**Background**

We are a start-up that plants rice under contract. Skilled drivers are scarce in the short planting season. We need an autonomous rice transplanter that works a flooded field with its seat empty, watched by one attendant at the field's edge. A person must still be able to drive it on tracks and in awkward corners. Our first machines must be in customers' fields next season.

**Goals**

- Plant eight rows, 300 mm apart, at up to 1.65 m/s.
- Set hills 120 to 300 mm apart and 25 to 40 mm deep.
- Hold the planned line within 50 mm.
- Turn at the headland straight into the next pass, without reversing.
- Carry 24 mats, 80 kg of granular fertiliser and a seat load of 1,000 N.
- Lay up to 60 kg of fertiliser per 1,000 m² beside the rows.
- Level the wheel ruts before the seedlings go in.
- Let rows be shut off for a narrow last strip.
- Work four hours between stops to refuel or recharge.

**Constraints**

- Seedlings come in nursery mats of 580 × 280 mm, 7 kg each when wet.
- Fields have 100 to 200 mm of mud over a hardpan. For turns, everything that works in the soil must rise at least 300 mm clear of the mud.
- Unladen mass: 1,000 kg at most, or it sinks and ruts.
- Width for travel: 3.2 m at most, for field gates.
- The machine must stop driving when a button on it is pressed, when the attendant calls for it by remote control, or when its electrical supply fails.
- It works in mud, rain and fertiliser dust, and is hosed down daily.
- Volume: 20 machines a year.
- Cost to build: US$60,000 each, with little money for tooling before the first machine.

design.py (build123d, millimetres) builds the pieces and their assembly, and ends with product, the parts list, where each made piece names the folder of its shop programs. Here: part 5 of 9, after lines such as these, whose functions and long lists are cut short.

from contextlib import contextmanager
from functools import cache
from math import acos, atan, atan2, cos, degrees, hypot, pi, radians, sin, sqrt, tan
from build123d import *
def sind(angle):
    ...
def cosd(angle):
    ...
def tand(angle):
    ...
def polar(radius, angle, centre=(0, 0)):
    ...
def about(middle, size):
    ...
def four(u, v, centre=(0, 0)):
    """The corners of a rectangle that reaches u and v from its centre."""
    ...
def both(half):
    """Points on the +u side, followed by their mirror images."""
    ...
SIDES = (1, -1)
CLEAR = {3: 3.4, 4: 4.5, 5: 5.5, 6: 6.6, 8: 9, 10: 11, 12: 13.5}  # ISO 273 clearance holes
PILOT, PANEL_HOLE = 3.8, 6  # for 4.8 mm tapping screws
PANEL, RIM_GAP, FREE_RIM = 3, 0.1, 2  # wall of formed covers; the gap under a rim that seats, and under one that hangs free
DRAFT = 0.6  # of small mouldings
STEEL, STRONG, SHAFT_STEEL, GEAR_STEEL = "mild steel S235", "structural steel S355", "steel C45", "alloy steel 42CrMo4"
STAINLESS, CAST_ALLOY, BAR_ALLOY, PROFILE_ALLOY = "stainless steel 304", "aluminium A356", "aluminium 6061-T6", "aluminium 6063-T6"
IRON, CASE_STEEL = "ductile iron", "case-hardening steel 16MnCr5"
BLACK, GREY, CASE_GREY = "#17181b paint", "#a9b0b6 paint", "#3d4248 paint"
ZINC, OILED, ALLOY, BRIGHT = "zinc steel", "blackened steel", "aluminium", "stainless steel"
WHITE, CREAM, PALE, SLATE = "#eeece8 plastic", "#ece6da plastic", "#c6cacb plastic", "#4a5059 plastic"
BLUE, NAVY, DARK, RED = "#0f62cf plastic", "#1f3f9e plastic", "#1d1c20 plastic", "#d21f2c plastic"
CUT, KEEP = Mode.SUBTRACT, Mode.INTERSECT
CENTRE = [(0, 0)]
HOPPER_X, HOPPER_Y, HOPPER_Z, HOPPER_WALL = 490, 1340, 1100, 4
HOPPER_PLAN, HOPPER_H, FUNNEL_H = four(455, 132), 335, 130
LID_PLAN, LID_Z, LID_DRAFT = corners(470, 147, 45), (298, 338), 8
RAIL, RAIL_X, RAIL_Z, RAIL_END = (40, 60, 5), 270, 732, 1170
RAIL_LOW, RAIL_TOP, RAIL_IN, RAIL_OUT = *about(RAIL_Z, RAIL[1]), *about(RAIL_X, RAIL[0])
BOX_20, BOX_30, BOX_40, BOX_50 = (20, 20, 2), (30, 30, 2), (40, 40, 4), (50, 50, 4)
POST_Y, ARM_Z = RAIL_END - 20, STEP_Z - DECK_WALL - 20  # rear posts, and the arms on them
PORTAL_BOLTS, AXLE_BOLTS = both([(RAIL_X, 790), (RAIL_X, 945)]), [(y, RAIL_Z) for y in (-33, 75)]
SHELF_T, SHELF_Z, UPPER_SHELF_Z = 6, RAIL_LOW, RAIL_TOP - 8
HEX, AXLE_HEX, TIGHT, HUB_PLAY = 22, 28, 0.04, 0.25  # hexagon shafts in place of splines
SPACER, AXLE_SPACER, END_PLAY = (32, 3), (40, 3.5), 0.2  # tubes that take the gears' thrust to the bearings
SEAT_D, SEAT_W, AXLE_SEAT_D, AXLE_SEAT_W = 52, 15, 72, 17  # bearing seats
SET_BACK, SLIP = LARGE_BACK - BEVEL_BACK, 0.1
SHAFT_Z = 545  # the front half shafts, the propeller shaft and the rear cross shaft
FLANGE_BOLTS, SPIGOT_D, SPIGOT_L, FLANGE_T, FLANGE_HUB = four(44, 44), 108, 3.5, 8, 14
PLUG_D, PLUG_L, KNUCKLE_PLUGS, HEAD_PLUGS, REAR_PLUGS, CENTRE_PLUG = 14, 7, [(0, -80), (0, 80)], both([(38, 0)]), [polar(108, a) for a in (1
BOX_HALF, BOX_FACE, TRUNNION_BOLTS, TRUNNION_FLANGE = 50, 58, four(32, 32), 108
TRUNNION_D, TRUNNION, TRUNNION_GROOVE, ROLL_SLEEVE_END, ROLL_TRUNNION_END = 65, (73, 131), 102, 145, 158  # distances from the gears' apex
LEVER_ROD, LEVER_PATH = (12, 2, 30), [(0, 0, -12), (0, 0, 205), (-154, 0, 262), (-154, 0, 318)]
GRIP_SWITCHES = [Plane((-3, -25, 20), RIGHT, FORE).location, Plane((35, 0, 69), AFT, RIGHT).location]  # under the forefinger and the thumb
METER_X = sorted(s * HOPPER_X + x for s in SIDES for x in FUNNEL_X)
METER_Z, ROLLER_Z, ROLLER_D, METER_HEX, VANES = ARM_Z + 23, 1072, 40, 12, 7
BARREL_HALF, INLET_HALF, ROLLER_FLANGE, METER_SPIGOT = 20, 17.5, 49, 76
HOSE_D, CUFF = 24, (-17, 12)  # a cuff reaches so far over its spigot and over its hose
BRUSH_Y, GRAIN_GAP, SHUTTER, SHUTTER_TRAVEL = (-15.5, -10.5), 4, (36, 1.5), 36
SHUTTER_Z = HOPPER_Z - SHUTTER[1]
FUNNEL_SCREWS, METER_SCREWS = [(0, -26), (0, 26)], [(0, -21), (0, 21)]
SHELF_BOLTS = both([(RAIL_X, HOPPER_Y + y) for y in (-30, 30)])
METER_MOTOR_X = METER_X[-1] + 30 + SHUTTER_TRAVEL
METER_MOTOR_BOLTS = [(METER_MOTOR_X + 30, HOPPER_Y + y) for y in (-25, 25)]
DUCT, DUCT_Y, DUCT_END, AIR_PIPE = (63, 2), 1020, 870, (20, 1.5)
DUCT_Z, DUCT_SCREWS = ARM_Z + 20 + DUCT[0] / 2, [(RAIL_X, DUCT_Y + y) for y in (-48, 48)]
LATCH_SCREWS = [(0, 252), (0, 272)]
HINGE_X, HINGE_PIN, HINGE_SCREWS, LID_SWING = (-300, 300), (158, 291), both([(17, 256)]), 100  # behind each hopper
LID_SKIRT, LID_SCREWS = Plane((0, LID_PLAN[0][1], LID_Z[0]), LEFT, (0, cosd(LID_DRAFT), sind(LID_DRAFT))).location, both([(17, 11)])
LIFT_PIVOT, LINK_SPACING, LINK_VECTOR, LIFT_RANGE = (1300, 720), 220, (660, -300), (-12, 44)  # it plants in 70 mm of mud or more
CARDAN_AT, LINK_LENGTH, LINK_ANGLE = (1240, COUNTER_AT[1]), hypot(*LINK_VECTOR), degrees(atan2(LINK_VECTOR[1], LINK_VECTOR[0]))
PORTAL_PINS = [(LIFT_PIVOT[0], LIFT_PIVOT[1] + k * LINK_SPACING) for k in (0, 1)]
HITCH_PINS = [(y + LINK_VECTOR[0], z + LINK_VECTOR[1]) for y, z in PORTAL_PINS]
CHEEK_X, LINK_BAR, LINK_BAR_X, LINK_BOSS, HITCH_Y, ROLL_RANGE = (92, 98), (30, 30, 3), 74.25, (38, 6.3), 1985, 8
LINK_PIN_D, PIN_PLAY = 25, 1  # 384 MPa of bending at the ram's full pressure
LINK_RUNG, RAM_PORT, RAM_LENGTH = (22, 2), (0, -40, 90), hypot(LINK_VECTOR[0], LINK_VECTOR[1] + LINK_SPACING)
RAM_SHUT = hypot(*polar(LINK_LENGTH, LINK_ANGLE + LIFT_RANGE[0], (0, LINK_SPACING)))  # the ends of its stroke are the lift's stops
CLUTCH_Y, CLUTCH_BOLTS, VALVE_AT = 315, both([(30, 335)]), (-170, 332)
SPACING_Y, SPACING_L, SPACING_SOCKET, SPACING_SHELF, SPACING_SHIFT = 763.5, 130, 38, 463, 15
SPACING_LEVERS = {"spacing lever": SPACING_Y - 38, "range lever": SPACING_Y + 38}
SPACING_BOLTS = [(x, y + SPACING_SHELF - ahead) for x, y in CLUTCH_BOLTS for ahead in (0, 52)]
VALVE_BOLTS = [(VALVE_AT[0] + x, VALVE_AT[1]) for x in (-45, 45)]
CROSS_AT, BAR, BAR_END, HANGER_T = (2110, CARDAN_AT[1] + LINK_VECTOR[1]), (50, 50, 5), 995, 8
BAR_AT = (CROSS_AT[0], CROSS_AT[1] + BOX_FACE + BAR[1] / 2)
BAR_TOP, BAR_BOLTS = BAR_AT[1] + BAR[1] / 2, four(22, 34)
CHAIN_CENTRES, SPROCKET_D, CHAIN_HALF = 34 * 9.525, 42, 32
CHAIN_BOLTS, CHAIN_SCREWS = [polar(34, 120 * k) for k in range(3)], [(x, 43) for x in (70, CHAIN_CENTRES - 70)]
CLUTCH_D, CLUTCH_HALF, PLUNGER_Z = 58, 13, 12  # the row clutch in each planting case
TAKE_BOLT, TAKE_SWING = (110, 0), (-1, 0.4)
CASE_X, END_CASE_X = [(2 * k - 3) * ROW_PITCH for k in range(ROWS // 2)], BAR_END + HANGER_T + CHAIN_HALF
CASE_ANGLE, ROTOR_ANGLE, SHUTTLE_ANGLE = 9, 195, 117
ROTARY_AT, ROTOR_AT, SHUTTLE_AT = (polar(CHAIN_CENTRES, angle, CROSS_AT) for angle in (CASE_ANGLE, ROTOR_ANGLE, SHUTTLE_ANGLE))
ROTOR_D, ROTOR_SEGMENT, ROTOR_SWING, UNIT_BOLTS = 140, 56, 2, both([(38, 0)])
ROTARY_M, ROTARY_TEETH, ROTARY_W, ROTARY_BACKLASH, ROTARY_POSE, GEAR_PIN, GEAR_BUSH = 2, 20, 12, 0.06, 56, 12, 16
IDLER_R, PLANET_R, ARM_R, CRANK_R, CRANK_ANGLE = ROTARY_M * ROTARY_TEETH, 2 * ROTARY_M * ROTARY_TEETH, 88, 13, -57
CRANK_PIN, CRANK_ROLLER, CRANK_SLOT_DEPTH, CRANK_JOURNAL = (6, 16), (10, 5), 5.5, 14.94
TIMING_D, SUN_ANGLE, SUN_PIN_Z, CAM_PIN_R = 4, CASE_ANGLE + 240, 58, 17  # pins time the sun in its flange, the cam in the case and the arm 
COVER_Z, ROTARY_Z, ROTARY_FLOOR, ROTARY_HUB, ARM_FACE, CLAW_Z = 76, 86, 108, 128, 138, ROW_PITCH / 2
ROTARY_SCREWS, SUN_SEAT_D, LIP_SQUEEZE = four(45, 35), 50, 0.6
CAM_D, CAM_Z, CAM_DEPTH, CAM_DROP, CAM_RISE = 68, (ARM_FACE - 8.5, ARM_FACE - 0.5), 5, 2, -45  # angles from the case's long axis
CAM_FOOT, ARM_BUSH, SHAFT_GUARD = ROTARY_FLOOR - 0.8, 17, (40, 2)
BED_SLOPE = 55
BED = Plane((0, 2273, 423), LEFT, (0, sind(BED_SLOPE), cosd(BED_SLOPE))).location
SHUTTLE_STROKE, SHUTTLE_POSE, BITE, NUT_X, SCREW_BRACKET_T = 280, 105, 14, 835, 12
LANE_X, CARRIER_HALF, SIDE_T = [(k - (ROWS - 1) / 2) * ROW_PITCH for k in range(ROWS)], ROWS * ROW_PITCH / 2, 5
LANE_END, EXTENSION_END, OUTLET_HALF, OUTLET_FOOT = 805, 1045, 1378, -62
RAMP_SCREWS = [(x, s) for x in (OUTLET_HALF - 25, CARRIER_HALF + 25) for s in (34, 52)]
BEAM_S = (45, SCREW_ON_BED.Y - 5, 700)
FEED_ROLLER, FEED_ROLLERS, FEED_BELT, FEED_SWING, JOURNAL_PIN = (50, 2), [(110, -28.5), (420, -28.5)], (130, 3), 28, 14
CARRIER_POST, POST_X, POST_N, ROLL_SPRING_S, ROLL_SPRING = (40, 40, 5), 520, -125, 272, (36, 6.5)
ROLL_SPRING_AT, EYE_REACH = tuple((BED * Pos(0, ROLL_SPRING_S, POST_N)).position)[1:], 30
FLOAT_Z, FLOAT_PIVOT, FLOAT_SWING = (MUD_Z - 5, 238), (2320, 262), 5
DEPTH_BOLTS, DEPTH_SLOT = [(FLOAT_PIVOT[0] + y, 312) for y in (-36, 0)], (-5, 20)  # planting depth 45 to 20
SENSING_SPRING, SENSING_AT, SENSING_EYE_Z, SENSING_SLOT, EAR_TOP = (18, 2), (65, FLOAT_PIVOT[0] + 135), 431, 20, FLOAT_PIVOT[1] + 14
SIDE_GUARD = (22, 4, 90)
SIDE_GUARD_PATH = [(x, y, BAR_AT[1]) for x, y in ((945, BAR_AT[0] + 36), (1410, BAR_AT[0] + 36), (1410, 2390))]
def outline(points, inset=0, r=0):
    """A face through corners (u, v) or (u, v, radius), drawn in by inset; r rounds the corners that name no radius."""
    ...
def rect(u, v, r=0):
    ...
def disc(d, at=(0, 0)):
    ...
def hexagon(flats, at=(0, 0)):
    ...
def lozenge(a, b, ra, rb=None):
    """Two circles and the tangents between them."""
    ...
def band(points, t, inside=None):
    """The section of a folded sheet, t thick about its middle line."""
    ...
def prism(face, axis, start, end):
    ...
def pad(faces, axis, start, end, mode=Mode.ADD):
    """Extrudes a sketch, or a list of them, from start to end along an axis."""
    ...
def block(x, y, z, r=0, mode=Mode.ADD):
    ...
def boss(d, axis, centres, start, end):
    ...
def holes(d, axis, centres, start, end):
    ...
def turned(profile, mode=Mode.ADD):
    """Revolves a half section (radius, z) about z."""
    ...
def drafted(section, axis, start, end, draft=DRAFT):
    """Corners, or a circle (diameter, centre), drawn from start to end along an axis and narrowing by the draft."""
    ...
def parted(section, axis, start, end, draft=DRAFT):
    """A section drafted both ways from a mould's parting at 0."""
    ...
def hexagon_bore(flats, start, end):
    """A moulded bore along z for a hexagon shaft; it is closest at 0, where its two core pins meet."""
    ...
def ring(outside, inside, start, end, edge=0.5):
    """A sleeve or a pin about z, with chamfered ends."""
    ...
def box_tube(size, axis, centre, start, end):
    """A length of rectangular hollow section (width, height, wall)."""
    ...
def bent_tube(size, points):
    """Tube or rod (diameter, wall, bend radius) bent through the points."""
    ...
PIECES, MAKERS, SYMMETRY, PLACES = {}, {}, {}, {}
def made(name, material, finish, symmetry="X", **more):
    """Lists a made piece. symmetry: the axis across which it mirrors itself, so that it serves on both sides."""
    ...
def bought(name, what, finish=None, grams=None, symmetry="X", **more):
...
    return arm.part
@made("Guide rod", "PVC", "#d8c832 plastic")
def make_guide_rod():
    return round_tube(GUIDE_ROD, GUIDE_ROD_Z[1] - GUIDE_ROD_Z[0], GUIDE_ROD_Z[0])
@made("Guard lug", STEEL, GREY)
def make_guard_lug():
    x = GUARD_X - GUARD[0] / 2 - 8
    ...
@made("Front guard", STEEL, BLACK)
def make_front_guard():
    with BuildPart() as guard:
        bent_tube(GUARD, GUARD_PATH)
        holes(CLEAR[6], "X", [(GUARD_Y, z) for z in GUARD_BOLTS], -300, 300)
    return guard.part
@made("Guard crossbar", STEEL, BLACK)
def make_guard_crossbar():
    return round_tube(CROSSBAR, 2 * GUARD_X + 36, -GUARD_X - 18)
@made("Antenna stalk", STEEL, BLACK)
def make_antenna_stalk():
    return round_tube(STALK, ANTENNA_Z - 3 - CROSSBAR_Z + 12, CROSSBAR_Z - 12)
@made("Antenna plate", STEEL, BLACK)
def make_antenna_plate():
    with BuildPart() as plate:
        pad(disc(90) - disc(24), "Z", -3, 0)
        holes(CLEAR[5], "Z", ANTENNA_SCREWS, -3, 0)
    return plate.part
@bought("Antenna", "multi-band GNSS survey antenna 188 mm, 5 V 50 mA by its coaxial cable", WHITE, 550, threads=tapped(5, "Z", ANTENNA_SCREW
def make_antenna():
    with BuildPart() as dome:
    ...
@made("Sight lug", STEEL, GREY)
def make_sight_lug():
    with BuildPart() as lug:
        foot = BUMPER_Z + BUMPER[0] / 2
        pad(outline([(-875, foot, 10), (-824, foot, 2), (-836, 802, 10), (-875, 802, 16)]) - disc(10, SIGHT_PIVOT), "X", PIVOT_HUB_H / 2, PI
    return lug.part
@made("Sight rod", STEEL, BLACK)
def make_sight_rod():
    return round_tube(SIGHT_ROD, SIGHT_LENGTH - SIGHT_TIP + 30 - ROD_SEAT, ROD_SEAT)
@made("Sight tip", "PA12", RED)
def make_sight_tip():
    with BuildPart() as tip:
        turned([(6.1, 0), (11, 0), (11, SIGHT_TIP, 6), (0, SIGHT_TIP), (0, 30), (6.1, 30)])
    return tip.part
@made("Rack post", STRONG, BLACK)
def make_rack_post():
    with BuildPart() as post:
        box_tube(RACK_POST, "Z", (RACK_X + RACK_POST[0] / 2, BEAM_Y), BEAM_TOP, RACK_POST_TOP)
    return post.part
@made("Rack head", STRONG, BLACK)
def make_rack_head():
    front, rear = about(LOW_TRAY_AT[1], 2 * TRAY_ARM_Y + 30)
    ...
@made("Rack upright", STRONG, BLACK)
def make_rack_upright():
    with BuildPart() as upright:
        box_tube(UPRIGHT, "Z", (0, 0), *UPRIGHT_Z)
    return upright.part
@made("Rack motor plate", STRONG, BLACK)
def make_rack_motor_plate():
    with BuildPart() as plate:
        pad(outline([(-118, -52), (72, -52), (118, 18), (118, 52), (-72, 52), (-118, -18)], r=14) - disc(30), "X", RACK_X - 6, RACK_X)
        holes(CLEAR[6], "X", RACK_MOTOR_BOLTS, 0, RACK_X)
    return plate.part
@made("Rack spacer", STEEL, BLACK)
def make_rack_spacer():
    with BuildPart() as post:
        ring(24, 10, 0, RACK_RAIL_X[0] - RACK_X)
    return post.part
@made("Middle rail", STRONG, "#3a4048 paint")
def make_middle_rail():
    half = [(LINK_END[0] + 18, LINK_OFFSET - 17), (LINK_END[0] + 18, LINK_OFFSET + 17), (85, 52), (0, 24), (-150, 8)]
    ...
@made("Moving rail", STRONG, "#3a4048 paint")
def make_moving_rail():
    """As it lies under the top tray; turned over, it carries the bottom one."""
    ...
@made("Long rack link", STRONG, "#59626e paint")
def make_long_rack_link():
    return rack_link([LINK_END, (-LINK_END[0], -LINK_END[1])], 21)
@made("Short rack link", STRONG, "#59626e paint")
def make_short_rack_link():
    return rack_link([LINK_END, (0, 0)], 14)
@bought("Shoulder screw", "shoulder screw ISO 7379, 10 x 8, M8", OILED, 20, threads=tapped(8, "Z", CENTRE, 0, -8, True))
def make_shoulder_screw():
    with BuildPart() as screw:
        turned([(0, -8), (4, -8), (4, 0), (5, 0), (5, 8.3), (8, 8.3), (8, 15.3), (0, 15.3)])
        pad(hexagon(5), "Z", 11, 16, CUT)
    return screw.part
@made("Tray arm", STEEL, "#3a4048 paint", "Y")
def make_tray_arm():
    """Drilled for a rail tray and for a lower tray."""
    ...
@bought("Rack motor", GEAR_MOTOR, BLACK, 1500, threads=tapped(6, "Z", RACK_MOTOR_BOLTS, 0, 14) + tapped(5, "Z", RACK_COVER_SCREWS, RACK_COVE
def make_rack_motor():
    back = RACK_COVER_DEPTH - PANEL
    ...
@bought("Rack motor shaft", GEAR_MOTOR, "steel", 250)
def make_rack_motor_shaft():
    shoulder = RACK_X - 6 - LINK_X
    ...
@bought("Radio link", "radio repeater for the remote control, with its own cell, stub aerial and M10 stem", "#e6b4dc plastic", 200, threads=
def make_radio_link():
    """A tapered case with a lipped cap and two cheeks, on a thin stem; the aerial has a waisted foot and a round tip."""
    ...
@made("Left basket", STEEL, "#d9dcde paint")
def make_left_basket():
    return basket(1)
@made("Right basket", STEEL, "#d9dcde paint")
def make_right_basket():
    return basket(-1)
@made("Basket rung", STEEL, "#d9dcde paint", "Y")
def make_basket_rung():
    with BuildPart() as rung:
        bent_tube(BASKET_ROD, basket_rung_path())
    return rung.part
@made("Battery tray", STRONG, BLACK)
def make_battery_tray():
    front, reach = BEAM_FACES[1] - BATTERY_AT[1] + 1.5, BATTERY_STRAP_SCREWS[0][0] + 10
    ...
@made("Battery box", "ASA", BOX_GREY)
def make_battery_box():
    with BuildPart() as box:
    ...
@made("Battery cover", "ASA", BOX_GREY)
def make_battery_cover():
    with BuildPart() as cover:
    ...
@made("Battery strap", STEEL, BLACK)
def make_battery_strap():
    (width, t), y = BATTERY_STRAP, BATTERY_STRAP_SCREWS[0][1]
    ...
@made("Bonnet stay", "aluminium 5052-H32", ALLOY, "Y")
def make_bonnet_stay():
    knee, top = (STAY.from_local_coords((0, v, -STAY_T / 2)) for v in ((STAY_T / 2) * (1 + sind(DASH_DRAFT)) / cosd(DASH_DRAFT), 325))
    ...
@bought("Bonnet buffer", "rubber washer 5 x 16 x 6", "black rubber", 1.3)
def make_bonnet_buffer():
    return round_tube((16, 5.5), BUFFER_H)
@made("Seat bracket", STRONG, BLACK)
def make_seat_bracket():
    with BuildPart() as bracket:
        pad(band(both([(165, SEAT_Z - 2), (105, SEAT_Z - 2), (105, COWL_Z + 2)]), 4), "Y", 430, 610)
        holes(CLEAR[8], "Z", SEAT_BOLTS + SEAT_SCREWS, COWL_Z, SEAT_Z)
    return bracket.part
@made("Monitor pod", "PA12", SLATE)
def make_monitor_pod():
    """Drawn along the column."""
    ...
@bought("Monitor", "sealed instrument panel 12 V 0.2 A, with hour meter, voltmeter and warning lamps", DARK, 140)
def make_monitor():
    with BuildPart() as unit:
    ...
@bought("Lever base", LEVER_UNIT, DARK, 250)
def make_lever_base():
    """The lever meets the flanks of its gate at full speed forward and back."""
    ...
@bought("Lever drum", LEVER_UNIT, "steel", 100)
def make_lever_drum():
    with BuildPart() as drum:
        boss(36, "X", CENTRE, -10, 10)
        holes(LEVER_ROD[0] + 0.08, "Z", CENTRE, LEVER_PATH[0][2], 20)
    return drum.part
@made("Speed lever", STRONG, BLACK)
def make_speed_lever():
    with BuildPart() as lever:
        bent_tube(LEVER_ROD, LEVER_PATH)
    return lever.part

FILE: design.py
@made("Lever grip", "PA12", RED)
def make_lever_grip():
    """A broad head steps down to a neck with a thumb rest, and that to a round shank."""
    with BuildPart() as grip:
        block((-36, 35), (-23, 23), (52, 86), 13)
        fillet(grip.edges().filter_by(Plane.XY), 8)
        loft([Pos(x, 0, z) * rect(about(0, w), about(0, depth), 11) for x, z, w, depth in ((0, 2, 34, 30), (3, 26, 46, 36), (0, 54, 50, 38))])
        pad(outline([(10, 12), (33, 22, 6), (35, 42, 5), (10, 44)]), "Y", -13, 13)
        pad(rect((-16, 10), (7, 33), 5), "Y", -25, 0)
        turned([(0, -32), (11.5, -32, 2), (14, 2), (0, 2)])
        holes(LEVER_ROD[0] + 0.2, "Z", CENTRE, -32, 0)
        holes(9, "Z", CENTRE, 0, 8)
        pad(outline([(-12, 6), (12, 6), (18, 56), (26, 60), (26, 80), (-26, 80), (-26, 60), (-18, 56)]), "Y", -11, 11, CUT)
        add([place * prism(disc(14), "Z", -16, 1) for place in GRIP_SWITCHES], mode=CUT)
    return grip.part


@bought("Grip switch", "sealed rocker switch with two ladder resistors, 5 V, for a 14 mm hole", WHITE, 5)
def make_grip_switch():
    """One raises and lowers the planter, one picks the marker."""
    with BuildPart() as switch:
        boss(13.9, "Z", CENTRE, -8, 0)
        block((-9, 9), (-9, 9), (0, 2), 3)
        pad(outline(both([(7, 2), (7, 6.5, 1), (0, 4.5)])), "X", -6.5, 6.5)
    return switch.part


# ======== Fertiliser unit: vaned rollers drop the grains into a stream of air

@made("Meter shelf", STRONG, BLACK)
def make_meter_shelf():
    """Its tall rear flange carries the overhanging hoppers."""
    with BuildPart() as shelf:
        pad(band([(HOPPER_Y + y, METER_Z + z) for y, z in ((55, 58), (55, -1.5), (-55, -1.5), (-55, 15))], 3, 3), "X", METER_X[0] - 45, METER_MOTOR_X + 60)
        pad([rect((METER_MOTOR_X - 15, 1000), (METER_Z + 15, HOPPER_Z)), *[disc(26, (x, DUCT_Z)) for x in METER_X]], "Y", HOPPER_Y, HOPPER_Y + 60, CUT)
        holes(CLEAR[8], "Z", SHELF_BOLTS, 0, METER_Z)
        holes(CLEAR[6], "Z", METER_MOTOR_BOLTS, 0, METER_Z)
        holes(PANEL_HOLE, "Z", [(x, HOPPER_Y + y) for x in METER_X for _, y in METER_SCREWS], 0, METER_Z)
    return shelf.part


def meter_barrel(wall):
    """The roller's bore, and the bulge in it where grains pass behind the brush."""
    return [(ROLLER_D + 0.4 + 2 * wall, (0, ROLLER_Z)), (ROLLER_D - 6 + 2 * wall, (-3 - GRAIN_GAP, ROLLER_Z))]


@cache
def meter_form():
    """The outside, which parts across x: flange, inlet, barrel, throat, air tube and foot."""
    top, foot = HOPPER_Z - 4, METER_Z + PANEL
    with BuildPart() as body:
        for circle in meter_barrel(PANEL + 0.3):
            add(parted(circle, "X", -BARREL_HALF - PANEL, BARREL_HALF))
        add(parted(four(34, 4, (0, HOPPER_Z)), "X", -26, 26))
        add(parted(four(28, PANEL + 0.3, (0, METER_Z)), "X", -26, 26))
        add(parted(both([(18.5, ROLLER_Z + 8), (18.5, top + 2)]), "X", -BARREL_HALF, BARREL_HALF))
        add(throat_form())
        boss(HOSE_D, "Y", [(0, DUCT_Z)], -14, METER_SPIGOT)
        boss(AIR_PIPE[0] + 5.4, "Y", [(0, DUCT_Z)], -34, -14)
        for at in FUNNEL_SCREWS:
            add(Pos(*at) * Solid.make_cone(3.6, 4.5, 14, Plane.XY.offset(top - 13)))
        for _, y in METER_SCREWS:
            boss(9, "Z", [(0, y)], METER_Z, DUCT_Z - 9)
            add(parted(four(1.3, 11, (y, foot + 10)), "X", -10, 10))
        block((-50, 50), (-50, 100), (METER_Z, HOPPER_Z), mode=KEEP)
    return body.part


def throat_form(wall=0):
    """The funnel from the barrel down into the air tube."""
    levels = ((DUCT_Z + 2, 8.5, 9.2), (ROLLER_Z - 17, BARREL_HALF - 0.5, 9.5), (ROLLER_Z - 10, BARREL_HALF - 0.2, 9.7))
    plans = [Pos(0, 0, z) * outline(both([(0, -y - 0.3), (x, -y), (x, y), (0, y + 0.3)]), wall).outer_wire() for z, x, y in levels]
    return Solid.make_loft(plans, ruled=True)


def meter_inlet():
    return drafted(four(INLET_HALF, -BRUSH_Y[0]), "Z", HOPPER_Z, ROLLER_Z - 11)


@cache
def meter_cores():
    """The hollows, by the way in which each leaves the moulding."""
    channel = prism(outline(both([(24.9, SHUTTER_Z - 0.3), (26, SHUTTER_Z - 1.2), (26, HOPPER_Z)])), "Y", *about(0, SHUTTER[0] + 0.6))
    return {"+X": [*[drafted(circle, "X", -BARREL_HALF, BARREL_HALF, -DRAFT) for circle in meter_barrel(0)], drafted((20, (0, ROLLER_Z)), "X", -BARREL_HALF, -BARREL_HALF - PANEL),
                   drafted((ROLLER_FLANGE + 0.6, (0, ROLLER_Z)), "X", BARREL_HALF, 30, -DRAFT)],
            "+Z": [channel, meter_inlet(), throat_form(PANEL), *[drafted((PILOT + 0.15, at), "Z", HOPPER_Z, HOPPER_Z - 14) for at in FUNNEL_SCREWS]],
            "-Z": [drafted((PILOT + 0.15, at), "Z", METER_Z, METER_Z + 15) for at in METER_SCREWS],
            "+Y": [drafted((HOSE_D - 5, (0, DUCT_Z)), "Y", METER_SPIGOT, -16)],
            "-Y": [drafted((AIR_PIPE[0] + 0.05, (0, DUCT_Z)), "Y", -16, -34, -DRAFT)]}


@made("Meter body", "ASA", DARK)
def make_meter_body():
    with BuildPart() as body:
        add(meter_form())
        for cores in meter_cores().values():
            for core in cores:
                add(core, mode=CUT)
    return body.part


@made("Meter roller", "PA6", WHITE)
def make_meter_roller():
    """32 ml a turn: up to 77 kg on 1000 square metres at full speed. Every other one stands half a pocket out of step."""
    face, end = BARREL_HALF + 0.4, 0.4 - BARREL_HALF
    with BuildPart() as roller:
        add(drafted((METER_HEX + 7.5, (0, 0)), "Z", face, end))
        add([Rot(0, 0, 360 * k / VANES) * drafted(both([(1.5, 8), (1.5, ROLLER_D / 2 + 0.2)]), "Z", face, end) for k in range(VANES)])
        add(drafted((ROLLER_FLANGE, (0, 0)), "Z", face, face + 2.5))
        add(hexagon_bore(METER_HEX + 0.1, end, face + 2.5), mode=CUT)
    return roller.part


@bought("Hose cuff", "soft PVC cuff for 19 x 24 spiral hose, with a stainless worm-drive hose clamp", DARK, 22)
def make_hose_cuff():
    r = HOSE_D / 2
    with BuildPart() as cuff:
        ring(HOSE_D + 5, HOSE_D, *CUFF)
        ring(HOSE_D + 6.5, HOSE_D + 2, CUFF[0] + 3, CUFF[0] + 12, 0.2)
        boss(8, "Y", [(r + 6, CUFF[0] + 7.5)], -9, 9)
        pad(hexagon(7, (r + 6, CUFF[0] + 7.5)), "Y", 9, 14)
    return cuff.part


@bought("Meter brush", "strip brush 35 long, nylon bristles in a soft TPE back", DARK, 3, material="TPE")
def make_meter_brush():
    """Strikes the pockets off level and gives way to a grain; its back presses the shutter against the hopper."""
    with BuildPart() as brush:
        pad(rect(BRUSH_Y, (ROLLER_Z, SHUTTER_Z + 0.3)) - disc(ROLLER_D + 0.6, (0, ROLLER_Z)), "X", -INLET_HALF, INLET_HALF)
        add(meter_inlet(), mode=KEEP)
    return brush.part


@made("Meter shutter", STAINLESS, BRIGHT)
def make_meter_shutter():
    """Pushed across, it shuts off one row; its two tabs end its travel."""
    (width, t), ends = SHUTTER, (-26 - SHUTTER_TRAVEL, 26)
    z, (a, b) = SHUTTER_Z + t / 2, (ends[0] - t / 2, ends[1] + t / 2)
    with BuildPart() as shutter:
        pad(band([(a, z - 12), (a, z), (b, z), (b, z - 12)], t, t), "Y", *about(0, width))
        holes(25, "Z", CENTRE, SHUTTER_Z, HOPPER_Z)
    return shutter.part


@made("Meter shaft", STAINLESS, BRIGHT)
def make_meter_shaft():
    return hex_shaft(METER_MOTOR_X + 60 - METER_X[0], METER_HEX)


METER_MOTOR = "worm gear motor 12 V 5 A, 4 N m at 80 rpm, hollow hexagon shaft"


@bought("Meter motor", METER_MOTOR, BLACK, 1100, threads=tapped(6, "Z", METER_MOTOR_BOLTS, METER_Z, METER_Z + 15))
def make_meter_motor():
    with BuildPart() as case:
        block((METER_MOTOR_X, METER_MOTOR_X + 56), about(HOPPER_Y, 76), (METER_Z, ROLLER_Z + 28), 6)
        boss(52, "Y", [(METER_MOTOR_X + 28, ROLLER_Z - 14)], HOPPER_Y + 38, HOPPER_Y + 140)
        holes(24.2, "X", [(HOPPER_Y, ROLLER_Z)], METER_MOTOR_X, METER_MOTOR_X + 31)
        holes(6, "Z", METER_MOTOR_BOLTS, METER_Z, METER_Z + 15)
        add_sockets("Meter motor")
    return case.part


@bought("Meter motor hub", METER_MOTOR, "steel", 70)
def make_meter_motor_hub():
    return inner_ring(METER_HEX, 30, 24)


@made("Air duct", "PVC", DARK)
def make_air_duct():
    with BuildPart() as duct:
        pad(disc(DUCT[0]) - disc(DUCT[0] - 2 * DUCT[1]), "X", -DUCT_END, DUCT_END)
        holes(AIR_PIPE[0] + 0.2, "Y", [(x, 0) for x in METER_X], 0, 40)
    return duct.part


@made("Air pipe", "PVC", DARK)
def make_air_pipe():
    return round_tube(AIR_PIPE, HOPPER_Y - 16 - DUCT_Y - 24)


@made("Duct saddle", STEEL, BLACK)
def make_duct_saddle():
    r = DUCT[0] / 2 + 0.75
    with BuildPart() as saddle:
        pad(band([(DUCT_Y + y, DUCT_Z + z) for y, z in both([(60, 1.5 - r), (r, 1.5 - r), (r, r)])], 1.5), "X", *about(RAIL_X, 24))
        holes(PANEL_HOLE, "Z", DUCT_SCREWS, 0, DUCT_Z)
    return saddle.part


@bought("Duct cap", "PVC end cap for 63 mm pipe", DARK, 50)
def make_duct_cap():
    with BuildPart() as cap:
        turned([(0, 0), (31.6, 0), (31.6, -22), (35, -22), (35, 3), (0, 3)])
    return cap.part


@bought("Blower", "radial blower 12 V 60 W, with inlet guard and clamp collar for 63 mm pipe", DARK, 900)
def make_blower():
    with BuildPart() as case:
        turned([(0, 40), (28, 40), (28, 0), (31.5, 0), (31.5, -28), (36, -28), (36, 70), (0, 70)])
        boss(140, "X", [(-32, 110)], -38, 38)
        holes(80, "X", [(-32, 110)], 30, 38)
        add_sockets("Blower")
    return case.part


@bought("Lid latch", "draw latch, stainless, 36 x 60", BRIGHT, 40)
def make_lid_latch():
    wall, lid = -HOPPER_PLAN[0][1], -LID_PLAN[0][1]
    with BuildPart() as latch:
        pad(outline([(wall, 240), (wall - 3, 240), (wall - 3, 284), (lid - 3, 290), (lid - 3, LID_Z[0] + 8), (lid, LID_Z[0] + 8), (lid, LID_Z[0]), (wall, LID_Z[0] - 6)]), "X", -18, 18)
        holes(PANEL_HOLE, "Y", LATCH_SCREWS, wall - 3, wall)
    return latch.part


LID_HINGE = "cranked lid hinge 50 wide, glass-filled nylon with a stainless pin, stop at 100 degrees"


@bought("Hinge base", LID_HINGE, DARK, 25)
def make_hinge_base():
    wall, (y, z) = HOPPER_PLAN[0][1], HINGE_PIN
    with BuildPart() as base:
        pad(rect((-25, 25), (HINGE_SCREWS[0][1] - 10, z + 2), 4), "Y", wall, wall + 3)
        for s in SIDES:
            pad(outline([(wall, z - 22), (y + 6, z - 6, 5), (y + 6, z + 5, 5), (wall, z + 2)]), "X", s * 12.3, s * 21)
        boss(5, "X", [HINGE_PIN], -21, 21)
        holes(CLEAR[5], "Y", HINGE_SCREWS, wall, wall + 3)
    return base.part


@bought("Hinge leaf", LID_HINGE, DARK, 15, threads=[{"male": False, "d": 4, "pitch": 0.7, "from": spot(LID_SKIRT, *p, 0), "to": spot(LID_SKIRT, *p, 6)} for p in LID_SCREWS])
def make_hinge_leaf():
    """Its tail meets the base when the open lid has passed its centre."""
    tail = polar((HINGE_PIN[0] - HOPPER_PLAN[0][1] - 6) / cosd(20), LID_SWING - 160, HINGE_PIN)
    with BuildPart() as leaf:
        add(LID_SKIRT * prism(rect((-25, 25), (4, 18), 3), "Z", 0, 6))
        pad([lozenge(HINGE_PIN, end, 5.5, 3) for end in (tail, spot(LID_SKIRT, 0, 10, 4)[1:])], "X", -12, 12)
        holes(5.1, "X", [HINGE_PIN], -12, 12)
        add([LID_SKIRT * prism(disc(4, at), "Z", 0, 6) for at in LID_SCREWS], mode=CUT)
    return leaf.part


# ======== Lift linkage and take-off

@made("Portal plate", STRONG, BLACK)
def make_portal_plate():
    with BuildPart() as plate:
        pad(outline(both([(55, 490, 40), (110, 670, 60), (RAIL_OUT, 765, 12), (RAIL_OUT, ARM_Z - 21, 12)])), "Y", RAIL_END, RAIL_END + 8)
        windows = [rect(about(x, w), z, 25) for x, w, z in ((0, 130, (700, 930)), (178, 110, (790, 930)), (-178, 110, (790, 930)))]
        pad([disc(84.4, (0, SHAFT_Z)), disc(60.4, (0, CARDAN_AT[1])), *windows], "Y", RAIL_END, RAIL_END + 8, CUT)
        holes(CLEAR[10], "Y", PORTAL_BOLTS, RAIL_END, RAIL_END + 8)
    return plate.part


@made("Portal beam", STRONG, BLACK)
def make_portal_beam():
    """Takes the links' pull and push from the cheeks out to the posts."""
    with BuildPart() as beam:
        box_tube(BOX_40, "X", (POST_Y, 0), 1 - RAIL_IN, RAIL_IN - 1)
    return beam.part


@made("Portal cheek", STRONG, BLACK)
def make_portal_cheek():
    (y, low), (_, high), root = *PORTAL_PINS, RAIL_END + 8
    with BuildPart() as cheek:
        pad(outline([(root, low - 55), (y + 28, low - 28, 24), (y + 28, high + 28, 24), (root, high + 22)]) - rect((root + 30, y - 25), (low + 30, high - 30), 20), "X", *CHEEK_X)
        holes(LINK_PIN_D + 0.3, "X", PORTAL_PINS, *CHEEK_X)
    return cheek.part


@made("Link bar", STRONG, BLACK)
def make_link_bar():
    with BuildPart() as bar:
        box_tube(LINK_BAR, "Y", (0, 0), 13, LINK_LENGTH - 13)
        holes(LINK_BOSS[0], "X", [(0, 0), (LINK_LENGTH, 0)], -20, 20)  # coped, so that the weld runs all round
    return bar.part


@made("Link boss", STRONG, BLACK)
def make_link_boss():
    return round_tube(LINK_BOSS, 34, -17)


@made("Link rung", STRONG, BLACK)
def make_link_rung():
    return round_tube(LINK_RUNG, 2 * LINK_BAR_X - 30, 15 - LINK_BAR_X)

@made("Link pin", GEAR_STEEL, ZINC)
def make_link_pin():
    end, r = CHEEK_X[1], LINK_PIN_D / 2
    with BuildPart() as pin:
        turned([(0, end + PIN_PLAY), (r - 1, end + PIN_PLAY), (r, end + PIN_PLAY - 1), (r, -end), (r + 3, -end), (r + 3, -end - 5), (0, -end - 5)])
        holes(10, "Z", CENTRE, end - 24, end + PIN_PLAY)
    return pin.part


RAM = "single-acting hydraulic cylinder, bore 50, rod 28, stroke 205, cross-tube ends for 25 mm pins, G1/4 port, rod wiper"


@bought("Ram barrel", RAM, BLACK, 5100)
def make_ram_barrel():
    with BuildPart() as barrel:
        boss(40, "X", CENTRE, -57, 57)
        turned([(0, 12), (15, 12), (15, 50), (30, 70), (30, 400), (14.1, 400), (14.1, RAM_PORT[2]), (0, RAM_PORT[2])])
        boss(20, "Y", [(0, RAM_PORT[2])], RAM_PORT[1], -20)
        holes(LINK_PIN_D + 0.2, "X", CENTRE, -60, 60)
    return barrel.part


@bought("Ram rod", RAM, "chrome", 2400)
def make_ram_rod():
    with BuildPart() as rod:
        boss(40, "X", [(0, RAM_LENGTH)], -57, 57)
        boss(28, "Z", CENTRE, RAM_PORT[2] + RAM_LENGTH - RAM_SHUT, RAM_LENGTH - 9)
        holes(LINK_PIN_D + 0.2, "X", [(0, RAM_LENGTH)], -60, 60)
    return rod.part


@bought("Lift valve", "solenoid valve 4/3, 12 V 2 A, with lock valve, G1/4", CASE_GREY, 1500)
def make_lift_valve():
    x, y = VALVE_AT
    with BuildPart() as valve:
        block(about(x, 110), about(y, 50), (SHELF_Z, SHELF_Z + 8))
        block(about(x, 66), about(y, 60), (SHELF_Z, SHELF_Z + 62), 4)
        holes(CLEAR[6], "Z", VALVE_BOLTS, SHELF_Z, SHELF_Z + 8)
        add_sockets("Lift valve")
    return valve.part


@made("Hitch cheek", STRONG, BLACK)
def make_hitch_cheek():
    """Its ear reaches over the tool bar and ends the roll."""
    (y, low), (_, high) = HITCH_PINS
    ear = CROSS_AT[1] + (BAR_TOP - CROSS_AT[1]) / cosd(ROLL_RANGE) + CHEEK_X[1] * tand(ROLL_RANGE)
    with BuildPart() as cheek:
        pad(outline([(y - 28, low - 30, 24), (HITCH_Y, 340, 5), (HITCH_Y + 20, 340, 5), (2045, ear, 20), (BAR_AT[0], ear, 3), (BAR_AT[0], ear + 28, 10), (HITCH_Y + 12, high + 28, 20), (y - 28, high + 28, 24)]), "X", *CHEEK_X)
        holes(LINK_PIN_D + 0.3, "X", HITCH_PINS, *CHEEK_X)
        holes(8.2, "X", [ROLL_SPRING_AT], *CHEEK_X)
    return cheek.part


@made("Hitch plate", STRONG, BLACK)
def make_hitch_plate():
    with BuildPart() as plate:
        pad(outline(both([(50, CROSS_AT[1] - 56, 35), (CHEEK_X[0], 340), (CHEEK_X[0], 620)])) - disc(84.4, (0, CROSS_AT[1])) - rect((-55, 55), (430, 585), 25), "Y", HITCH_Y, HITCH_Y + 12)
    return plate.part


@made("Roll sleeve", STRONG, BLACK)
def make_roll_sleeve():
    return pivot_sleeve(ROLL_SLEEVE_END)


CLUTCH = "electromagnetic tooth clutch 12 V 3 A, with overload slip at 150 N m, hexagon sockets, drawn engaged"
# Both joints bend alike, 24 degrees at planting height and 36 at most; at 310 rpm that is half the 25,000 degree-rpm that such crosses bear for long
CARDAN = "telescopic wide-angle cardan shaft 200 N m with guard tubes, yokes with 22 mm hexagon bores and lock pins"


@bought("Planting clutch", CLUTCH, "#6d7278 paint", 1900, threads=tapped(6, "Z", CLUTCH_BOLTS, SHELF_Z - SHELF_T, SHELF_Z - 19))
def make_planting_clutch():
    with BuildPart() as case:
        boss(100, "Y", [(0, CARDAN_AT[1])], *about(CLUTCH_Y, 90))
        block((-40, 40), about(CLUTCH_Y, 70), (CARDAN_AT[1], SHELF_Z - SHELF_T))
        holes(44.2, "Y", [(0, CARDAN_AT[1])], *about(CLUTCH_Y, 90))
        holes(6, "Z", CLUTCH_BOLTS, SHELF_Z - 19, SHELF_Z)
        add_sockets("Planting clutch")
    return case.part


@bought("Clutch rotor", CLUTCH, "steel", 800)
def make_clutch_rotor():
    return inner_ring(HEX, 90, 44)


SPACING_BOX = "in-line farm gearbox 200 N m, speeds 1.45, 1.24, 1.09 and 1 in ranges 1 and 0.58, hexagon sockets, two shift levers with detents, filled for life"


@bought("Spacing gearbox", SPACING_BOX, CASE_GREY, 4200, threads=tapped(6, "Z", SPACING_BOLTS, SHELF_Z - SHELF_T, SHELF_Z - 20))
def make_spacing_gearbox():
    """Sets hills 120, 140, 160, 174, 207, 242, 275 or 300 mm apart.
    Drawn in its direct gear, in which both hubs turn as one; its layshaft is left undrawn."""
    axis, (front, back) = (0, CARDAN_AT[1]), about(SPACING_Y, SPACING_L)
    spindles = [(y, axis[1]) for y in SPACING_LEVERS.values()]
    stops = [polar(10, angle + 90 * s, polar(30, angle, at)) for at in spindles for s in SIDES for angle in [s * SPACING_SHIFT - 90]]
    with BuildPart() as case:
        pad(rect((-110, 50), about(axis[1], 96), 14), "Y", front, back)
        block((-42, 42), about(SPACING_Y, 94), (axis[1], SHELF_Z - SHELF_T), 8)
        boss(10, "X", stops, 40, 62)
        holes(14.2, "X", spindles, 30, 50)
        for end in (front, back):
            holes(44.2, "Y", [axis], *about(end, 2 * SPACING_SOCKET + 1))
        holes(6, "Z", SPACING_BOLTS, SHELF_Z - 20, SHELF_Z)
    return case.part


@bought("Spacing hub", SPACING_BOX, "steel", 330)
def make_spacing_hub():
    return inner_ring(HEX, SPACING_SOCKET, 44)


@bought("Spacing lever", SPACING_BOX, ZINC, 130)
def make_spacing_lever():
    at, knob = (0, CARDAN_AT[1]), (0, CARDAN_AT[1] - 100)
    with BuildPart() as lever:
        boss(14, "X", [at], 31, 60)
        pad(lozenge(at, knob, 5), "X", 52, 60)
        boss(16, "X", [knob], 52, 100)
    return lever.part


def yoke():
    """One half of a universal joint, below its centre; its ears lie along x."""
    with BuildPart() as fork:
        boss(40, "Z", CENTRE, -47, -27)
        pad(disc(18) + rect((-9, 9), (-37, 0)), "X", -30, 30)
        block((-22, 22), (-12, 12), (-27, 12), mode=CUT)
        holes(12.2, "X", CENTRE, -30, 30)
    return fork.part


@bought("Cardan yoke", CARDAN, BLACK, 300)
def make_cardan_yoke():
    with BuildPart() as end:
        add(yoke())
        pad(hexagon(HEX - TIGHT), "Z", -47, -27, CUT)
    return end.part


@bought("Cardan cross", CARDAN, "steel", 120)
def make_cardan_cross():
    with BuildPart() as cross:
        pad(outline([(21.8, -7), (21.8, 7), (7, 21.8), (-7, 21.8), (-21.8, 7), (-21.8, -7), (-7, -21.8), (7, -21.8)]), "Z", -7, 7)
        for axis in "XY":
            boss(12, axis, CENTRE, -30, 30)
    return cross.part


@bought("Cardan tube", CARDAN, BLACK, 1500)
def make_cardan_tube():
    with BuildPart() as shaft:
        add(Rot(180, 0, 0) * yoke())
        turned([(0, 47), (12.5, 47), (12.5, 60), (21, 60), (21, 575), (18.1, 575), (18.1, 435), (0, 435)])
    return shaft.part


@bought("Cardan slider", CARDAN, BLACK, 900)
def make_cardan_slider():
    with BuildPart() as shaft:
        add(yoke())
        turned([(0, -47), (12.5, -47), (12.5, -60), (18, -60), (18, -260), (0, -260)])
    return shaft.part


# ======== Planter frame, in welded aluminium

def on_bed(s, n):
    """(y, z) of a point that lies s up the slope and n above the bed."""
    return spot(BED, 0, s, n)[1:]


def turned_points(points, angle, centre):
    return [polar(hypot(*p), angle + degrees(atan2(p[1], p[0])), centre) for p in points]


@made("Tool bar", BAR_ALLOY, ALLOY)
def make_tool_bar():
    with BuildPart() as bar:
        box_tube(BAR, "X", BAR_AT, -BAR_END, BAR_END)
    return bar.part


@made("Case hanger", BAR_ALLOY, ALLOY)
def make_case_hanger():
    """Carries a chain case, the outlet rail and a float's stay."""
    y, z = DEPTH_BOLTS[1]
    with BuildPart() as plate:
        pad(outline([(2064, 284, 30), (2064, BAR_TOP + 12, 10), (2150, BAR_TOP + 12, 20), on_bed(64, OUTLET_FOOT), on_bed(22, OUTLET_FOOT),
                     (2250, z + 24, 40), (y + 18, z + 18, 12), (y + 18, z - 18, 12), (2190, 284, 60)]), "X", 0, HANGER_T)
        pad(outline(four(BAR[0] / 2, BAR[1] / 2, BAR_AT), -0.2, 1.5 * BAR[2]), "X", 0, HANGER_T, CUT)
        holes(SHAFT_GUARD[0] + 0.3, "X", [CROSS_AT], 0, HANGER_T)
        for bolts, d in ((CHAIN_BOLTS, 6), ([TAKE_BOLT], 8)):
            pad(swing_slots(turned_points(bolts, CASE_ANGLE, CROSS_AT), d, TAKE_SWING), "X", 0, HANGER_T, CUT)
        holes(8, "X", DEPTH_BOLTS, 0, HANGER_T)
    return plate.part


@made("Float stay", BAR_ALLOY, ALLOY)
def make_float_stay():
    """Its slots set the planting depth; its toe and heel end the float's swing, nose up and nose down."""
    (y, z), (front, bolt) = FLOAT_PIVOT, DEPTH_BOLTS[0]
    stop, top = z - (z - FLOAT_Z[1] - 60 * sind(FLOAT_SWING)) / cosd(FLOAT_SWING), bolt + DEPTH_SLOT[1] + 15
    with BuildPart() as stay:
        pad(outline([(y - 60, stop), (y, z - 16, 30), (y + 60, stop), (y + 60, stop + 10), (y + 16, z + 18, 20), (y + 16, top, 10), (front - 16, top, 10), (y - 60, stop + 10)]), "X", 0, HANGER_T)
        pad([lozenge((u, v + DEPTH_SLOT[0]), (u, v + DEPTH_SLOT[1]), CLEAR[8] / 2) for u, v in DEPTH_BOLTS], "X", 0, HANGER_T, CUT)
        holes(10.2, "X", [FLOAT_PIVOT], 0, HANGER_T)
    return stay.part


@made("Sensing stay", BAR_ALLOY, ALLOY)
def make_sensing_stay():
    """The middle float's stay; the slot in its arm sets the sensing spring for soft or hard mud."""
    (root, z), y, (low, high) = DEPTH_BOLTS[1], SENSING_AT[1], about(SENSING_EYE_Z, 2 * SENSING_SLOT)
    with BuildPart() as stay:
        add(make_float_stay())
        pad(outline([(root + 10, z - 22), (y + 15, low - 15, 12), (y + 15, high + 15, 12), (y - 15, high + 15, 12), (y - 15, low + 2, 12), (root + 10, z + 16)]), "X", 0, HANGER_T)
        pad(lozenge((y, low), (y, high), 4.1), "X", 0, HANGER_T, CUT)
    return stay.part


def guard_span(k):
    """Where a length of the cross shaft's guard begins and ends, counted from the feed box outward."""
    faces = [BOX_HALF + FLANGE_HUB, *[x + s * CHAIN_HALF for x in (*CASE_X[2:], END_CASE_X) for s in (-1, 1)]]
    return faces[2 * k] + 1, faces[2 * k + 1] - 1


def shaft_guard(k):
    start, end = guard_span(k)
    return round_tube(SHAFT_GUARD, end - start, start)


@made("Inner shaft guard", PROFILE_ALLOY, ALLOY)
def make_inner_shaft_guard():
    return shaft_guard(0)


@made("Middle shaft guard", PROFILE_ALLOY, ALLOY)
def make_middle_shaft_guard():
    return shaft_guard(1)


@made("Outer shaft guard", PROFILE_ALLOY, ALLOY)
def make_outer_shaft_guard():
    return shaft_guard(2)


def swing_slots(bolts, d, swing=(-ROTOR_SWING, ROTOR_SWING)):
    """Slots in which the bolts swing about the cross shaft."""
    ends = [turned_points([(y - CROSS_AT[0], z - CROSS_AT[1]) for y, z in bolts], angle, CROSS_AT) for angle in swing]
    return [lozenge(a, b, CLEAR[d] / 2) for a, b in zip(*ends)]


def end_plate(reach, openings):
    y, z = CROSS_AT
    with BuildPart() as plate:
        pad(outline([(y + 46, z - 46, 30), (y + 46, z + 40, 20), (y + 25, z + 62), (y + 25, BAR_TOP), (y - 46, BAR_TOP, 10), *reach]), "X", 0, HANGER_T)
        pad([disc(SHAFT_GUARD[0] + 0.3, CROSS_AT), *openings], "X", 0, HANGER_T, CUT)
    return plate.part


@made("Left end plate", BAR_ALLOY, ALLOY)
def make_left_end_plate():
    y, z = ROTOR_AT
    reach = [(CROSS_AT[0] - 60, CROSS_AT[1] + 40, 40), (y - 58, z + 26, 16), (y - 56, z - 30, 16), (y + 58, z - 26, 12), (y + 96, z + 30, 20)]
    return end_plate(reach, [disc(CLEAR[6], p) for p in turned_points(CHAIN_BOLTS, SHUTTLE_ANGLE, CROSS_AT)] + swing_slots(turned_points(UNIT_BOLTS, 0, ROTOR_AT), 8))


@made("Right end plate", BAR_ALLOY, ALLOY)
def make_right_end_plate():
    return end_plate([(CROSS_AT[0] - 46, CROSS_AT[1] - 46, 30)], swing_slots(turned_points(CHAIN_BOLTS, ROTOR_ANGLE, CROSS_AT), 6))


def tongue(s, play=0):
    """The T under the upper carrier beam, or with play the slot that it runs in, from its down-slope side round."""
    half = [(4 + play, -23 - play), (4 + play, -29 + play), (10 + play, -29 + play), (10 + play, -33 - play)]
    return [(s - u, n) for u, n in both(half)]


def rail_rib():
    """The T on the outlet rail that the carrier's shoes ride on, from its down-slope side round."""
    return [(BEAM_S[0] - u, n) for u, n in both([(4, -38), (4, -31), (8, -31), (8, -27)])]


def outlet_rail_section():
    floor = [(19, -4), (-4, -4), (-4, 32), (0, 32), (0, 0), (22.5, 0), (22.5, -38)]
    return outline([*floor, *rail_rib(), (64, -38), (64, OUTLET_FOOT), (19, OUTLET_FOOT)]) - rect((22, 61), (OUTLET_FOOT + 3, -41), 2)


@made("Outlet rail", PROFILE_ALLOY, ALLOY)
def make_outlet_rail():
    """One of two lengths, which meet in the middle of the machine."""
    with BuildPart() as rail:
        pad(outlet_rail_section(), "X", -CARRIER_HALF / 2, CARRIER_HALF / 2)
        pad([rect(about(x, 26), (-20, 18.5), 8.5) for x in LANE_X[2:6]], "Z", -4, 32, CUT)
    return rail.part


@made("Outlet rail end", PROFILE_ALLOY, ALLOY)
def make_outlet_rail_end():
    with BuildPart() as rail:
        pad(outlet_rail_section(), "X", CARRIER_HALF, OUTLET_HALF)
        holes(PILOT, "Z", RAMP_SCREWS, OUTLET_FOOT, OUTLET_FOOT + 5)
    return rail.part


def feed_lever_x():
    return about(CARRIER_HALF + SIDE_T + 10, 12)


@made("Feed ramp", BAR_ALLOY, ALLOY, "Z")
def make_feed_ramp():
    """Lifts a feed lever at the end of the carrier's stroke."""
    (s, n), end = FEED_ROLLERS[0], feed_lever_x()[1] + SHUTTLE_STROKE / 2
    crest = s + (n - OUTLET_FOOT) * tand(FEED_SWING) - 5 / cosd(FEED_SWING)
    with BuildPart() as ramp:
        pad(outline([(end - 45, 24), (OUTLET_HALF, 24), (OUTLET_HALF, crest), (end, crest), (end - 30, s - 7), (end - 45, s - 7)]), "Z", OUTLET_FOOT - 5, OUTLET_FOOT)
        holes(PANEL_HOLE, "Z", RAMP_SCREWS, OUTLET_FOOT - 5, OUTLET_FOOT)
    return ramp.part


def post_foot():
    return (BAR_TOP - BED.position.Z - POST_N * cosd(BED_SLOPE)) / sind(BED_SLOPE)


@made("Carrier post", BAR_ALLOY, ALLOY)
def make_carrier_post():
    with BuildPart() as post:
        box_tube(CARRIER_POST, "Y", (0, POST_N), post_foot() - 30, BEAM_S[2] + 15)
        add(BED.inverse() * prism(rect((-50, 50), (1960, 2260)), "Z", 300, BAR_TOP), mode=CUT)
        holes(8.2, "X", [(ROLL_SPRING_S, POST_N)], -20, 20)
        holes(PILOT, "X", [(BEAM_S[2] - 5, POST_N)], -20, 20)
    return post.part


@made("Slide block", "PA12", DARK)
def make_slide_block():
    s = BEAM_S[2]
    with BuildPart() as guide:
        pad(outline([(s - 18, -23.3), *tongue(s, 0.3), (s + 19, -23.3), (s + 19, POST_N - 24), (s - 24, POST_N - 24), (s - 24, POST_N + 24)]), "X", -24, 24)
        pad(outline(four(20.2, 20.2, (0, POST_N)), r=3), "Y", s - 24, s + 15, CUT)
        pad(rect((-18, 18), (POST_N + 26, -40), 6), "Y", s - 30, s + 30, CUT)
        holes(PANEL_HOLE, "X", [(s - 5, POST_N)], -24, 24)
    return guide.part


@made("Screw bracket", BAR_ALLOY, ALLOY)
def make_screw_bracket():
    with BuildPart() as plate:
        block((-52, 52), (-32, 32), (0, SCREW_BRACKET_T), 12)
        holes(8, "Z", UNIT_BOLTS, 0, SCREW_BRACKET_T)
    return plate.part


@made("Side guard", BAR_ALLOY, ALLOY, "Z")
def make_side_guard():
    with BuildPart() as guard:
        bent_tube(SIDE_GUARD, SIDE_GUARD_PATH)
    return guard.part


@bought("Eye bolt", "eye bolt M8 x 50 for a spring's hook", ZINC, 62, threads=tapped(8, "Z", CENTRE, 0, -50, True))
def make_eye_bolt():
    with BuildPart() as bolt:
        turned([(0, -50), (4, -50), (4, 0), (9, 0), (9, 4), (0, 4)])
        pad(rect((-20, 20), (3, EYE_REACH), 5) - rect((-13, 13), (9, EYE_REACH - 8), 4), "Y", -4, 4)
    return bolt.part


@made("Roll spring", "spring steel", "steel")
def make_roll_spring():
    """20 N/mm: the pair holds the lifted planter within 6 degrees, with a full carrier at the end of its stroke."""
    return round_tube(ROLL_SPRING, POST_X - 20 - CHEEK_X[1] - 2 * EYE_REACH)


# ======== Planting drive

@made("Feed box", IRON, CASE_GREY)
def make_feed_box():
    with BuildPart() as box:
        add(bevel_box(False, (1,), top=True))
        holes(PLUG_D, "Y", CENTRE, 0, 70)
        holes(PLUG_D, "X", CENTRE, -70, 0)
    return box.part


@made("Feed box cover", BAR_ALLOY, ALLOY)
def make_feed_box_cover():
    return axle_flange(False)


@made("Bar clamp", STEEL, ZINC)
def make_bar_clamp():
    with BuildPart() as plate:
        pad(outline(BAR_BOLTS, -11, 1), "Z", 0, 8)
        holes(CLEAR[8], "Z", BAR_BOLTS, 0, 8)
    return plate.part


@made("Planter input shaft", SHAFT_STEEL, ZINC)
def make_planter_input_shaft():
    """One leads from the gearbox to the planting clutch, one from the cardan shaft into the feed box."""
    return hex_shaft(CROSS_AT[0] - CARDAN_AT[0] - LINK_VECTOR[0] - 54)


@made("Cross shaft", STAINLESS, BRIGHT)
def make_cross_shaft():
    """Slides through all its bearings, sprockets and the mitre gear; a bolt and washer at each end keep it in."""
    end = END_CASE_X + CHAIN_HALF + END_PLAY
    with BuildPart() as shaft:
        pad(hexagon(HEX), "Z", -end, end)
        for s in SIDES:
            holes(10, "Z", CENTRE, s * end, s * (end - 22))
    return shaft.part


@made("Rotor shaft", STAINLESS, BRIGHT)
def make_rotor_shaft():
    return hex_shaft(END_CASE_X + CHAIN_HALF + BAR_END - 2)


def chain_case_outline(radius):
    return lozenge((0, 0), (CHAIN_CENTRES, 0), radius)


def chain_case_casting(stock=0):
    with BuildPart() as half:
        tapered(chain_case_outline, -stock, 7, 49)
        tapered(chain_case_outline, 7, 16, 37)
        for x in (0, CHAIN_CENTRES):
            tapered(round_about((x, 0)), 7, CHAIN_HALF + stock, 43)
        tapered(round_about(TAKE_BOLT), 7, CHAIN_HALF + stock, 10)
        tapered(chain_case_outline, -stock, 11, 32, CUT)
        tapered(round_about(), 11, CLUTCH_HALF + 1.2, CLUTCH_D / 2 + 1.5, CUT)
    return half.part


@made("Chain case half", CAST_ALLOY, ALLOY)
def make_chain_case_half():
    ends = [(0, 0), (CHAIN_CENTRES, 0)]
    with BuildPart() as half:
        add(chain_case_casting())
        holes(SEAT_D, "Z", ends, CHAIN_HALF - SEAT_W, CHAIN_HALF)
        holes(46, "Z", ends, 0, CHAIN_HALF)
        holes(6, "Z", [(x + u, v) for x, _ in ends for u, v in CHAIN_BOLTS], CHAIN_HALF - 12, CHAIN_HALF)
        holes(8, "Z", [TAKE_BOLT], CHAIN_HALF - 15, CHAIN_HALF)
        holes(8, "X", [(0, PLUNGER_Z)], -50, -CLUTCH_D / 2)  # for a grease nipple or a row clutch's plunger
        holes(5, "Z", CHAIN_SCREWS, 0, 7)
        holes(CLEAR[5], "Z", [(x, -y) for x, y in CHAIN_SCREWS], 0, 7)
    return half.part


@bought("Sprocket", "chain sprocket 06B, 16 teeth, 22 mm hexagon bore", "steel", 150)
def make_sprocket():
    """Drawn at its root circle, and its chain as a band"""
    with BuildPart() as wheel:
        ring(34, 0, *about(0, 2 * (CHAIN_HALF - SEAT_W - END_PLAY)))
        boss(SPROCKET_D, "Z", CENTRE, -10, 10)
        pad(hexagon(HEX + SLIP), "Z", -CHAIN_HALF, CHAIN_HALF, CUT)
    return wheel.part


ROW_CLUTCH = "single-position ball detent clutch 45 N m with disc springs, release ramp and sprocket 06B of 16 teeth, 22 mm hexagon bore, drawn engaged"


@bought("Row clutch", ROW_CLUTCH, "steel", 400)
def make_row_clutch():
    """A stone at an outlet trips it, and it takes up again a whole turn later, in time. Its sprocket is drawn at the root circle"""
    half = [(SPROCKET_D / 2, 7), (CLUTCH_D / 2, 7), (CLUTCH_D / 2, CLUTCH_HALF), (21, CLUTCH_HALF), (17, CHAIN_HALF - SEAT_W - END_PLAY), (0, CHAIN_HALF - SEAT_W - END_PLAY)]
    with BuildPart() as clutch:
        turned([*half, *[(r, -z) for r, z in half[::-1]]])
        pad(hexagon(HEX + SLIP), "Z", -CHAIN_HALF, CHAIN_HALF, CUT)
        pad(disc(CLUTCH_D + 2) - disc(CLUTCH_D - 4, (2, 0)), "Z", PLUNGER_Z - 2.2, CLUTCH_HALF, CUT)  # release ramp
    return clutch.part


@bought("Row plunger", "sealed indexing plunger M8 with rest position, pin 4, stainless, drawn pulled out", DARK, 25, threads=tapped(8, "Z", CENTRE, -8, -20, True))
def make_row_plunger():
    """Let in, it rides onto the row clutch's ramp and stops that pair of rows for a narrow last pass."""
    with BuildPart() as plunger:
        add(screwed_fitting(8, 20, 10, 5, [(3, 5), (3, 8), (8, 12), (8, 19, 2)]))
        boss(4, "Z", CENTRE, -21, -20)
    return plunger.part


@bought("Chain", "roller chain 06B, 84 links", OILED, 330)
def make_chain():
    with BuildPart() as chain:
        pad(chain_case_outline(SPROCKET_D / 2 + 8) - chain_case_outline(SPROCKET_D / 2 + 0.1), "Z", -6, 6)
    return chain.part


@bought("Flange bearing outer ring", "two-bolt flange bearing, 22 mm hexagon bore, triple-lip mud seals", CASE_GREY, 320)
def make_flange_bearing_outer_ring():
    with BuildPart() as housing:
        pad([lozenge((0, 0), bolt, 28, 11) for bolt in UNIT_BOLTS], "Z", 0, 9)
        boss(54, "Z", CENTRE, 9, 20)
        holes(35.2, "Z", CENTRE, 0, 20)
        holes(CLEAR[8], "Z", UNIT_BOLTS, 0, 9)
    return housing.part

@bought("Flange bearing inner ring", PIECES["Flange bearing outer ring"]["bought"], "steel", 60)
def make_flange_bearing_inner_ring():
    return inner_ring(HEX, 17, 35)


@made("Rotor segment", "PA6", DARK)
def make_rotor_segment():
    """Six toothed blades on a web; in a row on the shaft they make a cage."""
    r, half = ROTOR_D / 2, ROTOR_SEGMENT / 2
    tooth = prism(outline([(0, -half), (r - 10, -half), (r, 10 - half), (r + 1, 0), (r, half - 10), (r - 10, half), (0, half)]), "Y", -5, 5)
    blade = [side & tooth for side in parted(four(11.5, 1.6, (r - 11.5, 0)), "Z", -half, half)]
    with BuildPart() as cage:
        add(parted([polar(HEX / sqrt(3) + 3.6, 60 * k) for k in range(6)], "Z", -half, half))
        add(parted([polar(r - 6, 60 * k) for k in range(6)], "Z", -1.5, 1.5, 3))
        add([Rot(0, 0, 60 * k) * side for k in range(6) for side in blade])
        add(hexagon_bore(HEX + 0.1, -half, half), mode=CUT)
    return cage.part


# ======== Rotary units

@made("Sun flange", BAR_ALLOY, ALLOY)
def make_sun_flange():
    low, high, seat = CHAIN_HALF, COVER_Z - 0.5, SUN_SEAT_D / 2
    with BuildPart() as flange:
        turned([(22, low), (42, low), (42, low + 8), (seat, low + 8), (seat, high), (16.5, high), (16, high - 0.5), (16, low + 3), (22, low + 3)])
        holes(CLEAR[6], "Z", CHAIN_BOLTS, low, high)
        holes(TIMING_D, "X", [(0, SUN_PIN_Z)], 0, seat)
    return flange.part


def v_ring(seat_d):
    """Stretched on its seat, with its lip drawn into the face at z = 0 that it presses on."""
    with BuildPart() as seal:
        turned([(seat_d / 2 + r, z) for r, z in ((-0.4, -7), (4.6, -7), (4.6, -4), (1.5, -3.2), (5, LIP_SQUEEZE), (3.6, LIP_SQUEEZE), (-0.4, -2.5))])
    return seal.part


@bought("V-ring", "V-ring seal V-50A", "black rubber", 4, material="rubber NBR")
def make_v_ring():
    return v_ring(SUN_SEAT_D)


@bought("Arm V-ring", "V-ring seal V-65A", "black rubber", 5, material="rubber NBR")
def make_arm_v_ring():
    return v_ring(CAM_D)


def gear_faces():
    return ROTARY_Z + 0.5, ROTARY_Z + 0.5 + ROTARY_W


def rotary_teeth(bore):
    pad(spur(ROTARY_M, ROTARY_TEETH, backlash=ROTARY_BACKLASH) - disc(bore), "Z", *gear_faces())


@made("Sun gear", GEAR_STEEL, "steel")
def make_sun_gear():
    r, top = 16 + TIGHT / 2, gear_faces()[1]
    with BuildPart() as gear:
        turned([(13, 50), (r - 0.6, 50), (r, 50.6), (r, top), (13, top)])
        rotary_teeth(28)
        holes(TIMING_D, "X", [(0, SUN_PIN_Z)], 0, r)
    return gear.part


@made("Idler gear", GEAR_STEEL, "steel")
def make_idler_gear():
    with BuildPart() as gear:
        rotary_teeth(GEAR_BUSH)
    return gear.part


@made("Planet gear", GEAR_STEEL, "steel")
def make_planet_gear():
    with BuildPart() as gear:
        rotary_teeth(GEAR_BUSH)
        holes(CRANK_PIN[0], "Z", [(CRANK_R, 0)], *gear_faces())
    return gear.part


@bought("Gear bush", "sintered bronze bush ISO 2795, 12 x 16 x 12", "bronze", 7, material="sintered bronze")
def make_gear_bush():
    with BuildPart() as bush:
        ring(GEAR_BUSH + TIGHT, GEAR_PIN + 0.04, *gear_faces(), 0.3)
    return bush.part


@bought("Idler pin", "hardened dowel pin ISO 8734, 12 m6 x 40", "steel", 35)
def make_idler_pin():
    """Stands in both the cover and the case, and so locates them."""
    return dowel(GEAR_PIN + 0.02, 40)
